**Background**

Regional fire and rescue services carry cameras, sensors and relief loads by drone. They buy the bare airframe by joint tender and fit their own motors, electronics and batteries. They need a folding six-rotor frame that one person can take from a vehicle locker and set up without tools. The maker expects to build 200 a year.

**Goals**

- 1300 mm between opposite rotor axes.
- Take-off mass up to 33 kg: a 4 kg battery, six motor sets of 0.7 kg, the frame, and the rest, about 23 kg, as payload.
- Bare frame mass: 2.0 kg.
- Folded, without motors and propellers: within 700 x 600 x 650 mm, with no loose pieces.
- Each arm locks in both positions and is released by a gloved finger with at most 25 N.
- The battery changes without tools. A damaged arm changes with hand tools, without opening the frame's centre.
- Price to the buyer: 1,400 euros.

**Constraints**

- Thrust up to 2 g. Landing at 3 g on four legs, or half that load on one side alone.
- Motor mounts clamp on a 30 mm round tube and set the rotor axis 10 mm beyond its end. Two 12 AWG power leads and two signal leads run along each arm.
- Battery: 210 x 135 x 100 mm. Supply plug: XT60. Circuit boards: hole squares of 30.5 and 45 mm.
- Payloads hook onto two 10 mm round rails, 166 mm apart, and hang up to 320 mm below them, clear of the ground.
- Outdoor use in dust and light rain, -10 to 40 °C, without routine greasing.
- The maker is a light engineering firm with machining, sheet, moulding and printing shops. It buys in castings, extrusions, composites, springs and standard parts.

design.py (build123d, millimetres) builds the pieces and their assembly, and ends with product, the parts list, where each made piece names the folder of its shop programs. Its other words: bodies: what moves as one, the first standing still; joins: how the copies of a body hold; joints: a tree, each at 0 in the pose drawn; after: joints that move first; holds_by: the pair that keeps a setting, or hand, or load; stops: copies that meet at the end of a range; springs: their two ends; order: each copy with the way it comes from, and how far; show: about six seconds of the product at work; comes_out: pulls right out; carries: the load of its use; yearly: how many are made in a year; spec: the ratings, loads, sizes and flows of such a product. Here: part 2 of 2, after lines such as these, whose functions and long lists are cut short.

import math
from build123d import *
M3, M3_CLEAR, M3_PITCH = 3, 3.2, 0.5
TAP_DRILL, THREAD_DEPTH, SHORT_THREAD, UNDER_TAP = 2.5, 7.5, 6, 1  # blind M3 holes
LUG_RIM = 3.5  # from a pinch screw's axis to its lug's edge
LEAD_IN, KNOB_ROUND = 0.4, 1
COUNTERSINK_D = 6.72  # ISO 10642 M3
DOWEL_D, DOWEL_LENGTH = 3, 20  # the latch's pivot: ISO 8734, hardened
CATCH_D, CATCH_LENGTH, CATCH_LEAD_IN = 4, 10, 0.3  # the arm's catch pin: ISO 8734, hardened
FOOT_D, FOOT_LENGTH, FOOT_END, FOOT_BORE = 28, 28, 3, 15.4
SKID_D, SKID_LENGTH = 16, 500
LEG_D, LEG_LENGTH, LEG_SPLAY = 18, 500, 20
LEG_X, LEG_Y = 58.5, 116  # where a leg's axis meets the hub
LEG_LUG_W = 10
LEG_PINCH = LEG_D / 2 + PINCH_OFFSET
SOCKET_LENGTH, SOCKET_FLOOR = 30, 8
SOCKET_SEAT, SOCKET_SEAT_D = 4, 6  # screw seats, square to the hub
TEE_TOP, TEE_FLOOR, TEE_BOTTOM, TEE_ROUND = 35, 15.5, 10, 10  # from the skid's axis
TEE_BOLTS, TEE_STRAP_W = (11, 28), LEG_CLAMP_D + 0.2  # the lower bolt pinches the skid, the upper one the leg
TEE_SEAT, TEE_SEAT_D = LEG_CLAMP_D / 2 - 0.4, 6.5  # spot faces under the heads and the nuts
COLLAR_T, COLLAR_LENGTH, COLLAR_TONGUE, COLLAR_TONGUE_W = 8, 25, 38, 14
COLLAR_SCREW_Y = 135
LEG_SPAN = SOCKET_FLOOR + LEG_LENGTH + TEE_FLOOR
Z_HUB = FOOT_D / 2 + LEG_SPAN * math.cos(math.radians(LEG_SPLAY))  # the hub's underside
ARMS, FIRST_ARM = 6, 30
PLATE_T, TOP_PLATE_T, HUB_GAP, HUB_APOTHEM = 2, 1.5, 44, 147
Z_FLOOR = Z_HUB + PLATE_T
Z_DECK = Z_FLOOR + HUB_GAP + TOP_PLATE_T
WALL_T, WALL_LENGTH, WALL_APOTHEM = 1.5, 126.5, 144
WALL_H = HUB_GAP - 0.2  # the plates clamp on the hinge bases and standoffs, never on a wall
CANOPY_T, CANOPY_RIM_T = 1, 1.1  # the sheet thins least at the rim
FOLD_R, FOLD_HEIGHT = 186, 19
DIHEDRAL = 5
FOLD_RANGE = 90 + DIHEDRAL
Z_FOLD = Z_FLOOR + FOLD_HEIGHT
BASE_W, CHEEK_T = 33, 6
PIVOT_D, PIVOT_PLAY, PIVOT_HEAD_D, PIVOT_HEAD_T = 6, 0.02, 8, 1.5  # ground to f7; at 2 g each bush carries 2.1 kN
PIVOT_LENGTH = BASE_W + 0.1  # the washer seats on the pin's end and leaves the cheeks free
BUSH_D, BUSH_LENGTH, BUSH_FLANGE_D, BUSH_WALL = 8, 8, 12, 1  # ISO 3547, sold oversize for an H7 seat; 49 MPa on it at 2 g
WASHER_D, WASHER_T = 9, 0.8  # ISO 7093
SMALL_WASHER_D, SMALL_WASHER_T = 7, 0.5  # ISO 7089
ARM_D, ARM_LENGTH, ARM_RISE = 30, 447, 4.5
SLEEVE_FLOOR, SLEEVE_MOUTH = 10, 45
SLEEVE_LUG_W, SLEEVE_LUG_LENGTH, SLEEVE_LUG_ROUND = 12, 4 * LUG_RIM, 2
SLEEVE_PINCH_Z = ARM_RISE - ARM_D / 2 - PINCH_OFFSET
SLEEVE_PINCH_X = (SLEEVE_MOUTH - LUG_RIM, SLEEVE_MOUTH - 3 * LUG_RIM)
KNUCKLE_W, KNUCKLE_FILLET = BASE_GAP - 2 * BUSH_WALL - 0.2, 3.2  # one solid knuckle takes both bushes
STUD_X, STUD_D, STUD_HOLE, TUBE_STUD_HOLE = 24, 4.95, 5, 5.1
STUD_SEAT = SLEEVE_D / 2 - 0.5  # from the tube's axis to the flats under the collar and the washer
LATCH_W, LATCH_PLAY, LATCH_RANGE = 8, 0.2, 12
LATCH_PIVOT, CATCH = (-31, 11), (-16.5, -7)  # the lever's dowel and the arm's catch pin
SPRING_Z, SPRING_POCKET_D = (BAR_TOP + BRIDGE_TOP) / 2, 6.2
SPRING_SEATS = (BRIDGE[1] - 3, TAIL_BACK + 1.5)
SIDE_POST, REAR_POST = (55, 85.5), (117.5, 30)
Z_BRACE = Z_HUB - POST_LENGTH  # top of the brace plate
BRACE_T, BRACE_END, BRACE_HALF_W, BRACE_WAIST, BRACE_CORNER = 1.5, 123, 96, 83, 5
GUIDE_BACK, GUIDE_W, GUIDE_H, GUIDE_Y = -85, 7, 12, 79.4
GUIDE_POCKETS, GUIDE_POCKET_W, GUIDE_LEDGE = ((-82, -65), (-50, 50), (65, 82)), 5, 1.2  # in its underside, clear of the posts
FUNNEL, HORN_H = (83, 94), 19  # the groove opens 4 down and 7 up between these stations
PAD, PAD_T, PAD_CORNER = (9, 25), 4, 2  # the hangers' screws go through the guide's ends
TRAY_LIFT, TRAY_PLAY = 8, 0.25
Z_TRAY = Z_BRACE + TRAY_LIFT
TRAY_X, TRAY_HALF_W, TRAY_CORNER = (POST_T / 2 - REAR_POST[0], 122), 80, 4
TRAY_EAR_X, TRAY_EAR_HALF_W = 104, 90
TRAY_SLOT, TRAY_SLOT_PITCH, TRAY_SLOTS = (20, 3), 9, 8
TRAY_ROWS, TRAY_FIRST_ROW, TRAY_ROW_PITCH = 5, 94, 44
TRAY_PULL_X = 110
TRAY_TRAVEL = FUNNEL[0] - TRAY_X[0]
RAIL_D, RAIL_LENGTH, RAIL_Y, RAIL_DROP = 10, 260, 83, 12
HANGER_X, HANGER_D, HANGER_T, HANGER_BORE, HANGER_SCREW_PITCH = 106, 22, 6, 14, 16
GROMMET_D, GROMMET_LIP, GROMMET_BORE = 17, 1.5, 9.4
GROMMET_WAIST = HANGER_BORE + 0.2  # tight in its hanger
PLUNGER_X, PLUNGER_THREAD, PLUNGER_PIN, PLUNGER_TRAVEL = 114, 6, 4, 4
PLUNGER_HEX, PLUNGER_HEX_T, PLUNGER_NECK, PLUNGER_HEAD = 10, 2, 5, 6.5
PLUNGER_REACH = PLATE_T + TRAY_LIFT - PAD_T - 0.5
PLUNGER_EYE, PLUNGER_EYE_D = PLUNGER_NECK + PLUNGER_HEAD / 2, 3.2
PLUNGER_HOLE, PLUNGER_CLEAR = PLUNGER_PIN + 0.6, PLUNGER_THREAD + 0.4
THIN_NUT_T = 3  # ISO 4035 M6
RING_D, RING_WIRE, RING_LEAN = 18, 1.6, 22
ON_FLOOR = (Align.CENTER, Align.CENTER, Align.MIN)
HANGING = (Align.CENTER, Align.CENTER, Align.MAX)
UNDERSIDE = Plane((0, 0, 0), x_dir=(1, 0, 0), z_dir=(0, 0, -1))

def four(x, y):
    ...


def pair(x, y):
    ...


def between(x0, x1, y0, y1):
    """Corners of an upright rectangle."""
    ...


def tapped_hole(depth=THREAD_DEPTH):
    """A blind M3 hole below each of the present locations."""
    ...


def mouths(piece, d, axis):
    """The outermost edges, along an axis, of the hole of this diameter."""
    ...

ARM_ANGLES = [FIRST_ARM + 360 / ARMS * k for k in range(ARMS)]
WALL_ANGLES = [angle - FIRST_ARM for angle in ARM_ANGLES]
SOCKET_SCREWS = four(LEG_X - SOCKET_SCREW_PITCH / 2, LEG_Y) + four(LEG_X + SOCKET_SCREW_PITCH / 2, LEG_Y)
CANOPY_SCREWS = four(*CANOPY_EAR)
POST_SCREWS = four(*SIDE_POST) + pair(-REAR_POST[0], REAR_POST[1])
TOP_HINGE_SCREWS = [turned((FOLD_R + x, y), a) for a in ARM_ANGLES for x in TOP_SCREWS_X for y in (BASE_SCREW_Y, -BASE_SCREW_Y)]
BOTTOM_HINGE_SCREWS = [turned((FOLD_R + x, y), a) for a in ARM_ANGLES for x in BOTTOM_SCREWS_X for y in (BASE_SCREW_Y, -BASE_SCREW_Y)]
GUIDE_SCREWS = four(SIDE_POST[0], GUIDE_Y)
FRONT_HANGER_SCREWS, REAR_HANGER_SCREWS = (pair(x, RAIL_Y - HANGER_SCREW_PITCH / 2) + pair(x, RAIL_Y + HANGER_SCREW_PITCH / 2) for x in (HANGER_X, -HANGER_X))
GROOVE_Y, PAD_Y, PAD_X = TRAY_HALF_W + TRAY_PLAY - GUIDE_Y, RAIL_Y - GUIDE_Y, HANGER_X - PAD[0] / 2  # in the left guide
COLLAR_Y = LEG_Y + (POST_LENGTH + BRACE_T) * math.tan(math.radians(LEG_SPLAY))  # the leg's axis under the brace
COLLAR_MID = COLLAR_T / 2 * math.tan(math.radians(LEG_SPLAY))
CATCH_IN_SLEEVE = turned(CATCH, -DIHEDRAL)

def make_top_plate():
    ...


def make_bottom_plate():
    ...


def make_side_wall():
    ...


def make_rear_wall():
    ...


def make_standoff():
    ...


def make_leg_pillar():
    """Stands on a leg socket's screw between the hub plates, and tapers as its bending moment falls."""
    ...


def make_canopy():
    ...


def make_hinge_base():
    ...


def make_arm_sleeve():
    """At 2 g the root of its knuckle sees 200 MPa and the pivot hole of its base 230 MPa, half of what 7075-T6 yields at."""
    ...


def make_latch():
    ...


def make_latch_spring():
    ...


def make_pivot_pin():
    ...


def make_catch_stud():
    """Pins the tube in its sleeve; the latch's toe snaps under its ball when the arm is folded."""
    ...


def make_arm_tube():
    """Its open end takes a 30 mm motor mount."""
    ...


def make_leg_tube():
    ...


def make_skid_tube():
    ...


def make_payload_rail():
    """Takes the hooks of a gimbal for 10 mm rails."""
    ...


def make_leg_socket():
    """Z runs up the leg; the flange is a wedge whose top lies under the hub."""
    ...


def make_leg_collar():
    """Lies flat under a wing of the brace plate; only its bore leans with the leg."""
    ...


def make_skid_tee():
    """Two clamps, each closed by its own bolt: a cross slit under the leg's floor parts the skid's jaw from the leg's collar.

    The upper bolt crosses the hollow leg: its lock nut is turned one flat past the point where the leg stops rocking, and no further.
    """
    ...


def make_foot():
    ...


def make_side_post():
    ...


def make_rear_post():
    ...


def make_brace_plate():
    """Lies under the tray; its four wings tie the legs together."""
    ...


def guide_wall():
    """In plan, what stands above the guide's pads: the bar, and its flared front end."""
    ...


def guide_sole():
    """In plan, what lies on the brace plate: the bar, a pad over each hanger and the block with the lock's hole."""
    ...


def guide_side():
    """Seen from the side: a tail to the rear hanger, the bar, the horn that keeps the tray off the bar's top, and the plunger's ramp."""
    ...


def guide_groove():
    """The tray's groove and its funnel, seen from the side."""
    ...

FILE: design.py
def make_left_guide():
    """The tray's edge runs in its groove. It is also the beam that takes a rail's two hangers to the side posts, and it holds
    the lock's hole, so a payload can't part pin and hole: 112 N on each hanger stress it to 105 MPa."""
    sole, wall, side, groove = guide_sole(), guide_wall(), guide_side(), guide_groove()
    with BuildPart() as guide:
        extrude(sole, PAD_T)
        extrude(wall, HORN_H)
        extrude(Plane.XZ * side, PAD[1], both=True, mode=Mode.INTERSECT)
        extrude(Plane.XZ.offset(-GROOVE_Y) * groove, GUIDE_W, dir=(0, -1, 0), mode=Mode.SUBTRACT)
        with BuildSketch():
            for start, end in GUIDE_POCKETS:
                with Locations(((start + end) / 2, 0)):
                    SlotOverall(end - start, GUIDE_POCKET_W)
        extrude(amount=TRAY_LIFT - GUIDE_LEDGE, mode=Mode.SUBTRACT)
        with Locations(UNDERSIDE), GridLocations(2 * SIDE_POST[0], 0, 2, 1):
            tapped_hole(SHORT_THREAD)
        with Locations((-HANGER_X, PAD_Y, PAD_T)), GridLocations(0, HANGER_SCREW_PITCH, 1, 2):
            Hole(M3_CLEAR / 2)
        with Locations((HANGER_X, PAD_Y, PAD_T)), GridLocations(0, HANGER_SCREW_PITCH, 1, 2):
            CounterSinkHole(M3_CLEAR / 2, COUNTERSINK_D / 2, PAD_T, 90)
        with Locations((PLUNGER_X, PAD_Y, PAD_T)):
            Hole(PLUNGER_HOLE / 2)
    return guide.part


def make_right_guide():
    left = make_left_guide()
    with BuildPart() as guide:
        add(left)
        mirror(about=Plane.XZ, mode=Mode.REPLACE)
    return guide.part


def make_battery_tray():
    """Takes a pack of 210 x 135 x 100, strapped through its slots."""
    slots = [(TRAY_FIRST_ROW - row * TRAY_ROW_PITCH, side * k * TRAY_SLOT_PITCH)
             for row in range(TRAY_ROWS) for k in range(2 if row else 1, TRAY_SLOTS + 1) for side in (1, -1)]
    with BuildPart() as tray:
        with BuildSketch() as plate:
            Polygon(*between(*TRAY_X, -TRAY_HALF_W, TRAY_HALF_W), align=None)
            Polygon(*between(TRAY_EAR_X, TRAY_X[1], -TRAY_EAR_HALF_W, TRAY_EAR_HALF_W), align=None)
            fillet(plate.vertices(), TRAY_CORNER)
            with Locations(*slots):
                SlotOverall(*TRAY_SLOT, mode=Mode.SUBTRACT)
            with Locations((TRAY_PULL_X, 0)):
                SlotOverall(*TRAY_SLOT, rotation=90, mode=Mode.SUBTRACT)
        extrude(amount=PLATE_T)
        with Locations(*pair(PLUNGER_X, RAIL_Y)):
            Hole(PLUNGER_CLEAR / 2)
    return tray.part


def hanger_outline():
    with BuildSketch() as outline:
        Circle(HANGER_D / 2)
        Polygon(*between(-HANGER_D / 2, HANGER_D / 2, 0, RAIL_DROP), align=None)
    return outline.sketch


def make_rail_hanger():
    outline = hanger_outline()
    with BuildPart() as hanger:
        extrude(Plane.YZ * outline, HANGER_T / 2, both=True)
        with Locations(Plane.YZ):
            Hole(HANGER_BORE / 2)
        chamfer(mouths(hanger, HANGER_BORE, Axis.X), LEAD_IN)
        with Locations((0, 0, RAIL_DROP)), GridLocations(0, HANGER_SCREW_PITCH, 1, 2):
            tapped_hole(SHORT_THREAD)
    return hanger.part


def make_rail_grommet():
    """Squeezed between hanger and rail, it grips the rail and damps it."""
    with BuildPart() as grommet:
        with Locations(*[(0, 0, side * (HANGER_T + GROMMET_LIP) / 2) for side in (1, -1)]):
            Cylinder(GROMMET_D / 2, GROMMET_LIP)
        fillet(grommet.edges().filter_by(GeomType.CIRCLE), 0.4 * GROMMET_LIP)
        Cylinder(GROMMET_WAIST / 2, HANGER_T)
        Hole(GROMMET_BORE / 2)
    return grommet.part


# ================================================================ bought parts
def make_cap_screw(length):
    with BuildPart() as screw:
        Cylinder(2.75, M3, align=ON_FLOOR)
        chamfer(screw.edges().sort_by(Axis.Z)[-1], 0.3)
        Cylinder(M3 / 2, length, align=HANGING)
        with BuildSketch(Plane.XY.offset(M3)):
            RegularPolygon(1.25, 6, major_radius=False)
        extrude(amount=-1.6, mode=Mode.SUBTRACT)
    return screw.part


def make_button_screw(length):
    with BuildPart() as screw:
        with BuildSketch(Plane.XZ):
            with BuildLine():
                Polyline((1.3, 1.65), (0, 1.65), (0, -length), (M3 / 2, -length), (M3 / 2, 0), (2.85, 0), (2.85, 0.25))
                RadiusArc((2.85, 0.25), (1.3, 1.65), -3)
            make_face()
        revolve(axis=Axis.Z)
        with BuildSketch(Plane.XY.offset(1.65)):
            RegularPolygon(1, 6, major_radius=False)
        extrude(amount=-1, mode=Mode.SUBTRACT)
    return screw.part


def make_countersunk_screw(length):
    with BuildPart() as screw:
        Cone(M3 / 2, COUNTERSINK_D / 2, (COUNTERSINK_D - M3) / 2, align=HANGING)
        Cylinder(M3 / 2, length, align=HANGING)
        with BuildSketch():
            RegularPolygon(1, 6, major_radius=False)
        extrude(amount=-1.1, mode=Mode.SUBTRACT)
    return screw.part


def make_lock_nut():
    with BuildPart() as nut:
        with BuildSketch():
            RegularPolygon(2.75, 6, major_radius=False)
        extrude(amount=2.4)
        Cylinder(2.6, 4, align=ON_FLOOR)
        fillet(nut.edges().sort_by(Axis.Z)[-1], 0.5)
        Hole(M3 / 2)
    return nut.part


def make_washer(diameter, thickness):
    with BuildPart() as washer:
        Cylinder(diameter / 2, thickness, align=ON_FLOOR)
        Hole(M3_CLEAR / 2)
    return washer.part


def make_dowel(diameter, length):
    with BuildPart() as dowel:
        Cylinder(diameter / 2, length, align=ON_FLOOR)
        chamfer(dowel.edges().sort_by(Axis.Z)[0], 0.5, 0.13, reference=dowel.faces().filter_by(GeomType.CYLINDER)[0])
        fillet(dowel.edges().sort_by(Axis.Z)[-1], 0.24)
    return dowel.part


def make_bush():
    with BuildPart() as bush:
        Cylinder(BUSH_D / 2, BUSH_LENGTH - BUSH_WALL, align=HANGING)
        chamfer(bush.edges().sort_by(Axis.Z)[0], 0.6, 0.22, reference=bush.faces().filter_by(GeomType.CYLINDER)[0])
        Cylinder(BUSH_FLANGE_D / 2, BUSH_WALL, align=ON_FLOOR)
        Hole(PIVOT_D / 2)
        fillet(bush.edges().group_by(Axis.Z)[-1].sort_by(SortBy.RADIUS)[0], 0.9 * BUSH_WALL)
    return bush.part


def make_thin_nut():
    with BuildPart() as nut:
        with BuildSketch():
            RegularPolygon(PLUNGER_HEX / 2, 6, major_radius=False)
        extrude(amount=THIN_NUT_T)
        Hole(PLUNGER_THREAD / 2)
    return nut.part


def make_plunger_body():
    with BuildPart() as body:
        with BuildSketch():
            RegularPolygon(PLUNGER_HEX / 2, 6, major_radius=False)
        extrude(amount=PLUNGER_HEX_T)
        with Locations((0, 0, -PLUNGER_REACH)):
            Cylinder(PLUNGER_THREAD / 2, PLUNGER_REACH + PLUNGER_NECK, align=ON_FLOOR)
        Hole(PLUNGER_PIN / 2 + 0.03)
    return body.part


def make_plunger_pin():
    with BuildPart() as pin:
        with Locations((0, 0, PLUNGER_NECK)):
            Cylinder(PLUNGER_PIN / 2, PLUNGER_NECK + PLUNGER_REACH + PLUNGER_TRAVEL, align=HANGING)
            Cylinder(PLUNGER_THREAD / 2, PLUNGER_HEAD, align=ON_FLOOR)
        chamfer(pin.edges().sort_by(Axis.Z)[0], LEAD_IN)
        fillet(pin.edges().sort_by(Axis.Z)[-1], 1.2)
        with Locations(Plane.XZ), Locations((0, PLUNGER_EYE)):
            Hole(PLUNGER_EYE_D / 2)
    return pin.part


def make_pull_ring():
    with BuildPart() as ring:
        Torus((RING_D - RING_WIRE) / 2, RING_WIRE / 2)
    return ring.part


# ================================================================ places
FLIP, TO_X, TO_Y, TO_MINUS_Y = Rot(180, 0, 0), Rot(0, 90, 0), Rot(-90, 0, 0), Rot(90, 0, 0)
SIDES = [Rot(0, 0, 0), Rot(0, 0, 180)]
HINGES = [Rot(0, 0, angle) * Pos(FOLD_R, 0, Z_FOLD) for angle in ARM_ANGLES]
SLEEVES = [hinge * Rot(0, -DIHEDRAL, 0) for hinge in HINGES]
WALLS = [Rot(0, 0, angle) * Pos(WALL_APOTHEM - WALL_T / 2, 0, Z_FLOOR + WALL_H / 2) * Plane.YZ.location for angle in WALL_ANGLES]
REAR_WALL = WALLS.pop(ARMS // 2)
LEGS = [side * Pos(x, LEG_Y, Z_HUB) * Rot(LEG_SPLAY, 0, 0) for side in SIDES for x in (LEG_X, -LEG_X)]
TEES = [leg * Pos(0, 0, -LEG_SPAN) for leg in LEGS]
SKIDS = [tee * Pos(-LEG_X, 0, 0) for tee in TEES[::2]]
COLLARS = [side * Pos(x, COLLAR_Y, Z_BRACE - BRACE_T) for side in SIDES for x in (LEG_X, -LEG_X)]
HANGERS = [Pos(x, y, Z_BRACE - BRACE_T - RAIL_DROP) for x, y in four(HANGER_X, RAIL_Y)]
PLUNGERS = [Pos(x, y, Z_TRAY + PLATE_T) for x, y in pair(PLUNGER_X, RAIL_Y)]

if __name__ == "__main__":
    hinge_base, sleeve, latch, spring = make_hinge_base(), make_arm_sleeve(), make_latch(), make_latch_spring()
    pivot_pin, stud, arm_tube, bush = make_pivot_pin(), make_catch_stud(), make_arm_tube(), make_bush()
    dowel, catch_pin = make_dowel(DOWEL_D, DOWEL_LENGTH), make_dowel(CATCH_D, CATCH_LENGTH)
    wall, standoff, pillar, side_post, rear_post = make_side_wall(), make_standoff(), make_leg_pillar(), make_side_post(), make_rear_post()
    socket, leg_tube, collar, tee, skid, foot = make_leg_socket(), make_leg_tube(), make_leg_collar(), make_skid_tee(), make_skid_tube(), make_foot()
    hanger, grommet, rail = make_rail_hanger(), make_rail_grommet(), make_payload_rail()
    thin_nut, plunger_body, plunger_pin, ring = make_thin_nut(), make_plunger_body(), make_plunger_pin(), make_pull_ring()
    cap = {length: make_cap_screw(length) for length in (6, 8, 10, 12)}
    button = {length: make_button_screw(length) for length in (6, 25)}
    washer, small_washer = make_washer(WASHER_D, WASHER_T), make_washer(SMALL_WASHER_D, SMALL_WASHER_T)
    countersunk, lock_nut = make_countersunk_screw(10), make_lock_nut()

    assembly = Compound(children=[
        Pos(0, 0, Z_HUB) * make_bottom_plate(),  # Bottom plate-1
        Pos(0, 0, Z_DECK - TOP_PLATE_T) * make_top_plate(),  # Top plate-1
        *[place * wall for place in WALLS],  # Side wall
        REAR_WALL * make_rear_wall(),  # Rear wall-1
        Pos(0, 0, Z_DECK) * make_canopy(),  # Canopy-1
        *[Pos(x, y, Z_FLOOR) * standoff for x, y in CANOPY_SCREWS],  # Standoff
        *[Pos(x, y, Z_FLOOR) * pillar for x, y in SOCKET_SCREWS],  # Leg pillar
        *[Pos(x, y, Z_DECK) * cap[6] for x, y in TOP_HINGE_SCREWS + SOCKET_SCREWS],  # Top plate screw
        *[Pos(x, y, Z_HUB) * FLIP * cap[8] for x, y in BOTTOM_HINGE_SCREWS + CANOPY_SCREWS],  # Bottom plate screw
        *[Pos(x, y, Z_DECK + CANOPY_RIM_T) * cap[8] for x, y in CANOPY_SCREWS],  # Canopy screw

        *[hinge * hinge_base for hinge in HINGES],  # Hinge base
        *[hinge * latch for hinge in HINGES],  # Latch
        *[hinge * Pos(LATCH_PIVOT[0], -DOWEL_LENGTH / 2, LATCH_PIVOT[1]) * TO_Y * dowel for hinge in HINGES],  # Latch pin
        *[hinge * Pos(SPRING_SEATS[0], 0, SPRING_Z) * TO_X * spring for hinge in HINGES],  # Latch spring
        *[hinge * Pos(0, BASE_W / 2, 0) * TO_MINUS_Y * pivot_pin for hinge in HINGES],  # Pivot pin
        *[hinge * Pos(0, BASE_W / 2 - PIVOT_LENGTH, 0) * TO_MINUS_Y * washer for hinge in HINGES],  # Pivot washer
        *[hinge * Pos(0, BASE_W / 2 - PIVOT_LENGTH - WASHER_T, 0) * TO_MINUS_Y * button[6] for hinge in HINGES],  # Pivot screw

        *[arm * sleeve for arm in SLEEVES],  # Arm sleeve
        *[arm * Pos(SLEEVE_FLOOR, 0, ARM_RISE) * TO_X * arm_tube for arm in SLEEVES],  # Arm tube
        *[arm * out * Pos(0, 0, KNUCKLE_W / 2) * bush for arm in SLEEVES for out in (TO_Y, TO_MINUS_Y)],  # Pivot bush
        *[arm * Pos(CATCH_IN_SLEEVE[0], -CATCH_LENGTH / 2, CATCH_IN_SLEEVE[1]) * TO_Y * catch_pin for arm in SLEEVES],  # Catch pin
        *[arm * Pos(STUD_X, 0, ARM_RISE - STUD_SEAT) * stud for arm in SLEEVES],  # Catch stud
        *[arm * Pos(STUD_X, 0, ARM_RISE + STUD_SEAT) * small_washer for arm in SLEEVES],  # Stud washer
        *[arm * Pos(STUD_X, 0, ARM_RISE + STUD_SEAT + SMALL_WASHER_T) * cap[6] for arm in SLEEVES],  # Stud screw
        *[arm * Pos(x, -SLEEVE_LUG_W / 2, SLEEVE_PINCH_Z) * TO_MINUS_Y * cap[12] for arm in SLEEVES for x in SLEEVE_PINCH_X],  # Sleeve screw

        *[leg * socket for leg in LEGS],  # Leg socket
        *[Pos(x, y, Z_HUB - SOCKET_SEAT) * FLIP * cap[12] for x, y in SOCKET_SCREWS],  # Socket screw
        *[leg * Pos(-LEG_LUG_W / 2, LEG_PINCH, LUG_RIM - SOCKET_LENGTH) * Rot(0, -90, 0) * cap[10] for leg in LEGS],  # Socket pinch screw
        *[place * Pos(0, 0, TEE_FLOOR) * leg_tube for place in TEES],  # Leg tube
        *[place * collar for place in COLLARS],  # Leg collar
        *[place * Pos(0, COLLAR_SCREW_Y - COLLAR_Y, BRACE_T) * cap[8] for place in COLLARS],  # Collar screw
        *[place * Pos(-LEG_PINCH, COLLAR_MID + LEG_LUG_W / 2, -COLLAR_T / 2) * TO_Y * cap[10] for place in COLLARS],  # Collar pinch screw
        *[place * tee for place in TEES],  # Skid tee
        *[place * Pos(0, TEE_SEAT, z) * TO_Y * button[25] for place in TEES for z in TEE_BOLTS],  # Tee bolt
        *[place * Pos(0, -TEE_SEAT, z) * TO_MINUS_Y * lock_nut for place in TEES for z in TEE_BOLTS],  # Tee nut
        *[place * TO_X * Pos(0, 0, -SKID_LENGTH / 2) * skid for place in SKIDS],  # Skid tube
        *[place * end * TO_X * Pos(0, 0, -SKID_LENGTH / 2 - FOOT_END) * foot for place in SKIDS for end in SIDES],  # Foot

        *[Pos(x, y, Z_BRACE) * side_post for x, y in POST_SCREWS[:4]],  # Side post
        *[Pos(x, y, Z_BRACE) * Rot(0, 0, 90) * rear_post for x, y in POST_SCREWS[4:]],  # Rear post
        *[Pos(x, y, Z_FLOOR) * cap[8] for x, y in POST_SCREWS],  # Upper post screw
        *[Pos(x, y, Z_BRACE - BRACE_T) * FLIP * cap[8] for x, y in POST_SCREWS],  # Lower post screw
        Pos(0, 0, Z_BRACE - BRACE_T) * make_brace_plate(),  # Brace plate-1
        Pos(0, GUIDE_Y, Z_BRACE) * make_left_guide(),  # Left tray guide-1
        Pos(0, -GUIDE_Y, Z_BRACE) * make_right_guide(),  # Right tray guide-1
        *[Pos(x, y, Z_BRACE - BRACE_T) * FLIP * cap[6] for x, y in GUIDE_SCREWS],  # Guide screw
        *[place * hanger for place in HANGERS],  # Rail hanger
        *[Pos(x, y, Z_BRACE + PAD_T) * countersunk for x, y in FRONT_HANGER_SCREWS],  # Front hanger screw
        *[Pos(x, y, Z_BRACE + PAD_T) * cap[10] for x, y in REAR_HANGER_SCREWS],  # Rear hanger screw
        *[place * TO_X * grommet for place in HANGERS],  # Rail grommet
        *[Pos(x, y, Z_BRACE - BRACE_T - RAIL_DROP) * TO_X * rail for x, y in pair(-RAIL_LENGTH / 2, RAIL_Y)],  # Payload rail

        Pos(0, 0, Z_TRAY) * make_battery_tray(),  # Battery tray-1
        *[place * Pos(0, 0, -PLATE_T) * FLIP * thin_nut for place in PLUNGERS],  # Plunger nut
        *[place * plunger_body for place in PLUNGERS],  # Plunger body
        *[place * plunger_pin for place in PLUNGERS],  # Plunger pin
        *[place * Pos(0, 0, PLUNGER_EYE) * Rot(0, RING_LEAN, 0) * Pos((RING_WIRE - RING_D) / 2, 0, 0) * ring for place in PLUNGERS],  # Pull ring
    ])


# ================================================================ product
def copies(piece, count, first=1):
    return [f"{piece}-{k}" for k in range(first, first + count)]


def at(place, x=0, y=0, z=0):
    return list((place * Pos(x, y, z)).position)


def way(place, x=0, y=0, z=0):
    return list(((place * Pos(x, y, z)).position - place.position).normalized())


def put(names, direction=None, travel=0):
    step = {"put": [names] if isinstance(names, str) else names}
    return {**step, "from": direction, "travel": travel} if direction else step


def made(folder, material, finish):
    return {"folder": folder, "material": material, "finish": finish}


def screw(size):
    """Screws and plain nuts that run in metal are set with medium threadlocker, unless their piece says otherwise."""
    return {"bought": size, "finish": "blackened steel"}


UP, DOWN, FORWARD = [0, 0, 1], [0, 0, -1], [1, 0, 0]
# Plates and tubes are carbon fibre and epoxy, and are sized for it.
CARBON_PLATE = "T300 3K twill carbon-epoxy sheet, pressed, plies 0/90 and 45/-45, 45 GPa, 550 MPa"
CARBON_TUBE = "T300 carbon-epoxy tube, roll-wrapped, 3K twill skin over plies 0/0/90/0, 80 GPa, 600 MPa"
LAMINATE = "phenolic laminate"
ALLOY, HARD_ALLOY = "aluminium 6061-T6", "aluminium 7075-T6"
CARBON, BLACK, RED = "#2a2d2f plastic", "black anodised", "red anodised"
PLUNGER = "index plunger M6 with pull ring, pin 4, travel 4, 4 to 10 N"
NUMBERED_HINGES = list(enumerate(zip(HINGES, SLEEVES), 1))
NUMBERED_LEGS = list(enumerate(zip(LEGS, COLLARS), 1))
PINS_LIFTED = {"left pin": PLUNGER_TRAVEL, "right pin": PLUNGER_TRAVEL}


def arm_copies(n):
    return [f"{piece}-{n}" for piece in ("Arm sleeve", "Arm tube", "Catch pin", "Catch stud", "Stud washer", "Stud screw")] \
        + copies("Pivot bush", 2, 2 * n - 1) + copies("Sleeve screw", 2, 2 * n - 1)


def arm_unit(n, hinge, arm):
    """An arm and its hinge, built on the bench."""
    return [
        {"group": f"arm {n}", "steps": [
            put(f"Arm sleeve-{n}"),
            put(f"Pivot bush-{2 * n - 1}", way(arm, y=1), 15),
            put(f"Pivot bush-{2 * n}", way(arm, y=-1), 15),
            put(f"Catch pin-{n}", way(arm, y=1), 30),
            put(f"Arm tube-{n}", way(arm, x=1), 45),
            put(f"Catch stud-{n}", way(arm, z=-1), 40),
            put(f"Stud washer-{n}", way(arm, z=1), 10),
            put(f"Stud screw-{n}", way(arm, z=1), 15),
            put(copies("Sleeve screw", 2, 2 * n - 1), way(arm, y=-1), 25)]},
        {"group": f"hinge {n}", "steps": [
            put(f"Hinge base-{n}"),
            put(f"Latch spring-{n}", way(hinge, x=1), 50),
            {"put": [f"Latch-{n}"], "turn": {"at": at(hinge, LATCH_PIVOT[0], 0, LATCH_PIVOT[1]), "axis": way(hinge, y=1), "angle": LATCH_RANGE},
             "from": UP, "travel": 60},
            put(f"Latch pin-{n}", way(hinge, y=1), 30),
            put(f"@arm {n}", way(hinge, x=1), 35),
            put(f"Pivot pin-{n}", way(hinge, y=1), 40),
            put(f"Pivot washer-{n}", way(hinge, y=-1), 10),
            put(f"Pivot screw-{n}", way(hinge, y=-1), 12)]},
        put(f"@hinge {n}", UP, 40),
        put(copies("Bottom plate screw", 4, 4 * n - 3), DOWN, 15)]


def skid_unit(n, place):
    """A skid with its tees and feet, pushed onto two legs."""
    return [
        {"group": f"skid {n}", "steps": [
            put(f"Skid tube-{n}"),
            put(f"Skid tee-{2 * n - 1}", way(place, x=1), 220),
            put(f"Skid tee-{2 * n}", way(place, x=-1), 220),
            put(f"Foot-{2 * n - 1}", way(place, x=-1), 30),
            put(f"Foot-{2 * n}", way(place, x=1), 30)]},
        put(f"@skid {n}", way(place, z=-1), 30),
        put(copies("Tee bolt", 4, 4 * n - 3), way(place, y=1), 30),
        put(copies("Tee nut", 4, 4 * n - 3), way(place, y=-1), 10)]


def all_six(joint, value):
    return {f"{joint} {n}": value for n in range(1, ARMS + 1)}


product = {
    "name": "Umbrella-folding carbon hexacopter frame, 1300 mm",
    "yearly": 200,
    "pieces": {
        "Bottom plate": made("bottom_plate", LAMINATE, CARBON),
        "Top plate": made("top_plate", LAMINATE, CARBON),
        "Side wall": made("side_wall", LAMINATE, CARBON),
        "Rear wall": made("rear_wall", LAMINATE, CARBON),
        "Brace plate": made("brace_plate", LAMINATE, CARBON),
        "Battery tray": made("battery_tray", LAMINATE, CARBON),
        "Arm tube": made("arm_tube", LAMINATE, CARBON),
        "Leg tube": made("leg_tube", LAMINATE, CARBON),
        "Skid tube": made("skid_tube", LAMINATE, CARBON),
        "Payload rail": made("payload_rail", LAMINATE, CARBON),
        "Canopy": made("canopy", "ABS", "#1b1d20 plastic"),
        "Hinge base": made("hinge_base", HARD_ALLOY, BLACK),
        "Arm sleeve": made("arm_sleeve", HARD_ALLOY, BLACK),  # its finger warning is laser-marked on both flanks after anodising

        "Latch": made("latch", HARD_ALLOY, RED),
        "Latch spring": made("latch_spring", "stainless steel 304", "stainless steel"),
        "Pivot pin": made("pivot_pin", "stainless steel 420", "stainless steel"),
        "Catch stud": made("catch_stud", HARD_ALLOY, BLACK),
        "Leg socket": made("leg_socket", ALLOY, BLACK),
        "Leg collar": made("leg_collar", ALLOY, BLACK),
        "Skid tee": made("skid_tee", ALLOY, BLACK),
        "Foot": made("foot", "rubber EPDM", "black rubber"),
        "Side post": made("side_post", ALLOY, BLACK),
        "Rear post": made("rear_post", ALLOY, BLACK),
        "Left tray guide": made("left_guide", ALLOY, BLACK),
        "Right tray guide": made("right_guide", ALLOY, BLACK),
        "Rail hanger": made("rail_hanger", ALLOY, BLACK),
        "Rail grommet": made("rail_grommet", "rubber EPDM", "black rubber"),
        "Standoff": made("standoff", ALLOY, BLACK),
        "Leg pillar": made("leg_pillar", HARD_ALLOY, BLACK),
        "Pivot bush": {"bought": "flanged composite bush 6 x 8 x 8, flange 12", "finish": "tin-plated steel", "grams": 1.79,
                       "material": "mild steel strip with sintered bronze and PTFE lining"},
        "Plunger body": {"bought": PLUNGER, "material": "stainless steel", "finish": "stainless steel", "grams": 2.5,
                         "threads": [{"male": True, "d": PLUNGER_THREAD, "pitch": 1, "from": [0, 0, 0], "to": [0, 0, -PLUNGER_REACH]}]},
        "Plunger pin": {"bought": PLUNGER, "material": "stainless steel", "finish": "stainless steel", "grams": 2.7},
        "Pull ring": {"bought": PLUNGER, "material": "stainless steel", "finish": "stainless steel", "grams": 0.8},
        **{name: {"bought": f"hardened dowel pin {size}, steel, ISO 8734", "material": "hardened steel, 60 HRC", "finish": "ground steel", "grams": grams}
           for name, size, grams in (("Latch pin", "3 m6 x 20", 1.11), ("Catch pin", "4 m6 x 10", 0.99))},
        "Pivot washer": {"bought": "large or penny washer ISO7093 M3, 9 x 0.8, zinc steel", "material": "mild steel", "finish": "black zinc steel", "grams": 0.35},
        "Plunger nut": screw("ISO4035 M6"),
        "Tee nut": screw("ISO10511 M3"),
        "Pivot screw": screw("ISO7380 M3x6"),
        "Stud washer": screw("ISO7089 M3"),
        "Tee bolt": screw("ISO7380 M3x25"),
        "Front hanger screw": screw("ISO10642 M3x10"),
        "Canopy screw": screw("ISO4762 M3x8"),  # bears on ABS: 0.12 N m, with a plastic-safe cyanoacrylate thread lock only
        **{name: screw("ISO4762 M3x6") for name in ("Top plate screw", "Stud screw", "Guide screw")},
        **{name: screw("ISO4762 M3x8") for name in ("Bottom plate screw", "Collar screw", "Upper post screw", "Lower post screw")},
        **{name: screw("ISO4762 M3x10") for name in ("Socket pinch screw", "Collar pinch screw", "Rear hanger screw")},
        **{name: screw("ISO4762 M3x12") for name in ("Sleeve screw", "Socket screw")},
    },
    "bodies": {
        "frame": ["Bottom plate-1"],
        **{f"arm {n}": arm_copies(n) for n, _ in NUMBERED_HINGES},
        **{f"lever {n}": [f"Latch-{n}"] for n, _ in NUMBERED_HINGES},
        "battery tray": ["Battery tray-1", *copies("Plunger nut", 2), *copies("Plunger body", 2)],
        "left plunger": ["Plunger pin-1", "Pull ring-1"],
        "right plunger": ["Plunger pin-2", "Pull ring-2"],
    },
    "joins": [
        *[[f"Pivot bush-{k}", f"Arm sleeve-{(k + 1) // 2}", "press"] for k in range(1, 2 * ARMS + 1)],
        *[[f"{a}-{n}", f"{b}-{n}", how] for n, _ in NUMBERED_HINGES
          for a, b, how in (("Catch pin", "Arm sleeve", "press"), ("Latch pin", "Hinge base", "press"), ("Arm tube", "Arm sleeve", "clamp"))],
        *[[f"Leg tube-{n}", f"{fitting}-{n}", "clamp"] for n, _ in NUMBERED_LEGS for fitting in ("Leg socket", "Leg collar", "Skid tee")],
        *[[f"Skid tube-{(n + 1) // 2}", f"{fitting}-{n}", how] for n, _ in NUMBERED_LEGS for fitting, how in (("Skid tee", "clamp"), ("Foot", "press"))],
        *[[held, f"Rail grommet-{n}", "press"] for n in range(1, 5) for held in (f"Payload rail-{(n + 1) // 2}", f"Rail hanger-{n}")],
        *[[f"Pull ring-{n}", f"Plunger pin-{n}", "linked"] for n in (1, 2)],
    ],
    "joints": [
        # A folded arm is held by the latch's toe under the catch stud, and an arm that comes home either way opens its latch itself
        *[{"name": f"fold {n}", "type": "hinge", "on": "frame", "moves": f"arm {n}", "at": at(hinge), "axis": way(hinge, y=1),
           "range": [0, FOLD_RANGE], "after": {f"latch {n}": LATCH_RANGE}, "holds_by": [f"Latch-{n}", f"Catch pin-{n}"]}
          for n, (hinge, _) in NUMBERED_HINGES],
        # A latch goes past 0 as its wedge takes up play, and with its arm part-folded by TAKE_UP, to the cross bar of its base
        *[{"name": f"latch {n}", "type": "hinge", "on": "frame", "moves": f"lever {n}", "at": at(hinge, LATCH_PIVOT[0], 0, LATCH_PIVOT[1]),
           "axis": way(hinge, y=1), "range": [0, LATCH_RANGE]} for n, (hinge, _) in NUMBERED_HINGES],
        {"name": "tray", "type": "slide", "on": "frame", "moves": "battery tray", "at": [0, 0, Z_TRAY], "axis": FORWARD,
         "range": [0, TRAY_TRAVEL], "after": PINS_LIFTED, "comes_out": True, "holds_by": ["Plunger pin-1", "Left tray guide-1"]},
        *[{"name": f"{side} pin", "type": "slide", "on": "battery tray", "moves": f"{side} plunger", "at": at(place), "axis": UP,
           "range": [0, PLUNGER_TRAVEL]} for side, place in zip(("left", "right"), PLUNGERS)],
    ],
    "stops": [
        *[{"joint": f"fold {n}", "at": end, "between": [f"Arm sleeve-{n}", f"Hinge base-{n}"]} for n, _ in NUMBERED_HINGES for end in (0, FOLD_RANGE)],
        *[{"joint": f"latch {n}", "at": end, "between": [f"Latch-{n}", stop]}
          for n, _ in NUMBERED_HINGES for end, stop in ((0, f"Catch pin-{n}"), (LATCH_RANGE, "Top plate-1"))],
        {"joint": "tray", "at": 0, "between": ["Battery tray-1", "Rear post-1"]},
    ],
    "springs": [{"copy": f"Latch spring-{n}", "from": ["frame", at(hinge, SPRING_SEATS[0], 0, SPRING_Z)],
                 "to": [f"lever {n}", at(hinge, SPRING_SEATS[1], 0, SPRING_Z)]} for n, (hinge, _) in NUMBERED_HINGES],
    # The frame is sold bare: motors, leads, boards and battery are the buyer's, so it has no drives and no cables.
    "order": [
        put("Bottom plate-1"),
        put(copies("Standoff", 4) + copies("Leg pillar", 8), UP, 20),
        *[put(f"Leg socket-{n}", DOWN, 20) for n, _ in NUMBERED_LEGS],
        put(copies("Socket screw", 8), DOWN, 40),
        put(copies("Bottom plate screw", 4, len(BOTTOM_HINGE_SCREWS) + 1), DOWN, 15),
        *[step for n, (hinge, arm) in NUMBERED_HINGES for step in arm_unit(n, hinge, arm)],
        put(copies("Side post", 4) + copies("Rear post", 2), DOWN, 20),
        put(copies("Upper post screw", 6), UP, 60),
        put(copies("Side wall", 5) + ["Rear wall-1"], UP, 55),
        put("Top plate-1", UP, 40),
        put(copies("Top plate screw", len(TOP_HINGE_SCREWS + SOCKET_SCREWS)), UP, 15),
        put("Canopy-1", UP, 40),
        put(copies("Canopy screw", 4), UP, 15),
        {"group": "bay", "steps": [
            put("Brace plate-1"),
            put(["Left tray guide-1", "Right tray guide-1"], UP, 20),
            put(copies("Guide screw", 4), DOWN, 15),
            put(copies("Rail hanger", 4) + copies("Leg collar", 4), DOWN, 20),
            put(copies("Front hanger screw", 4) + copies("Rear hanger screw", 4) + copies("Collar screw", 4), UP, 20),
            put(copies("Rail grommet", 4), FORWARD, 15)]},
        put("@bay", DOWN, 40),
        put(copies("Lower post screw", 6), DOWN, 25),
        *[step for n, (leg, place) in NUMBERED_LEGS for step in (
            put(f"Leg tube-{n}", way(leg, z=-1), 150),
            put(f"Socket pinch screw-{n}", way(leg, x=-1), 15),
            put(f"Collar pinch screw-{n}", way(place, y=1), 15))],
        *[step for n, place in enumerate(SKIDS, 1) for step in skid_unit(n, place)],
        put(copies("Payload rail", 2), FORWARD, RAIL_LENGTH),
        put("Battery tray-1", FORWARD, TRAY_X[1] - TRAY_X[0]),
        *[step for n in (1, 2) for step in (
            put(f"Plunger nut-{n}", FORWARD, 20),
            put([f"Plunger body-{n}", f"Plunger pin-{n}", f"Pull ring-{n}"], UP, 20))],
    ],
    "show": [
        {"move": all_six("latch", LATCH_RANGE), "seconds": 0.3},
        {"move": all_six("fold", FOLD_RANGE), "seconds": 1.5},
        {"move": all_six("latch", 0), "seconds": 0.3},
        {"move": all_six("latch", LATCH_RANGE), "seconds": 0.3},
        {"move": all_six("fold", 0), "seconds": 1.5},
        {"move": {**all_six("latch", 0), **PINS_LIFTED}, "seconds": 0.3},
        {"move": {"tray": 130}, "seconds": 0.9},
        {"move": {"tray": 0}, "seconds": 0.9},
        {"move": {"left pin": 0, "right pin": 0}, "seconds": 0.2},
    ],
    # Of a take-off mass of 33 kg, two 6S packs of 16 Ah are 4 kg and the payload is up to 23 kg.
    "carries": [{"on": ["Battery tray-1"], "newtons": 40}, {"on": copies("Payload rail", 2), "newtons": 224}],
    "spec": {
        "grams": 2000,
        "loads": [
            # At 2 g a rotor lifts its arm's tip with 108 N; landing at 3 g, its 0.7 kg bear down with 21 N.
            *[{"on": "Arm tube-1", "newtons": newtons, "way": direction, "at": at(SLEEVES[0], SLEEVE_FLOOR + ARM_LENGTH, 0, ARM_RISE)}
              for newtons, direction in ((108, UP), (21, DOWN))],
            {"on": "Payload rail-1", "newtons": 224, "way": DOWN},  # half the payload at 2 g
            {"on": "Battery tray-1", "newtons": 120, "way": DOWN},  # the packs at 3 g
            {"on": "Skid tee-1", "newtons": 243, "way": UP, "at": at(TEES[0], z=-TEE_BOTTOM)},  # a leg's share of a landing at 3 g
        ],
    },
}
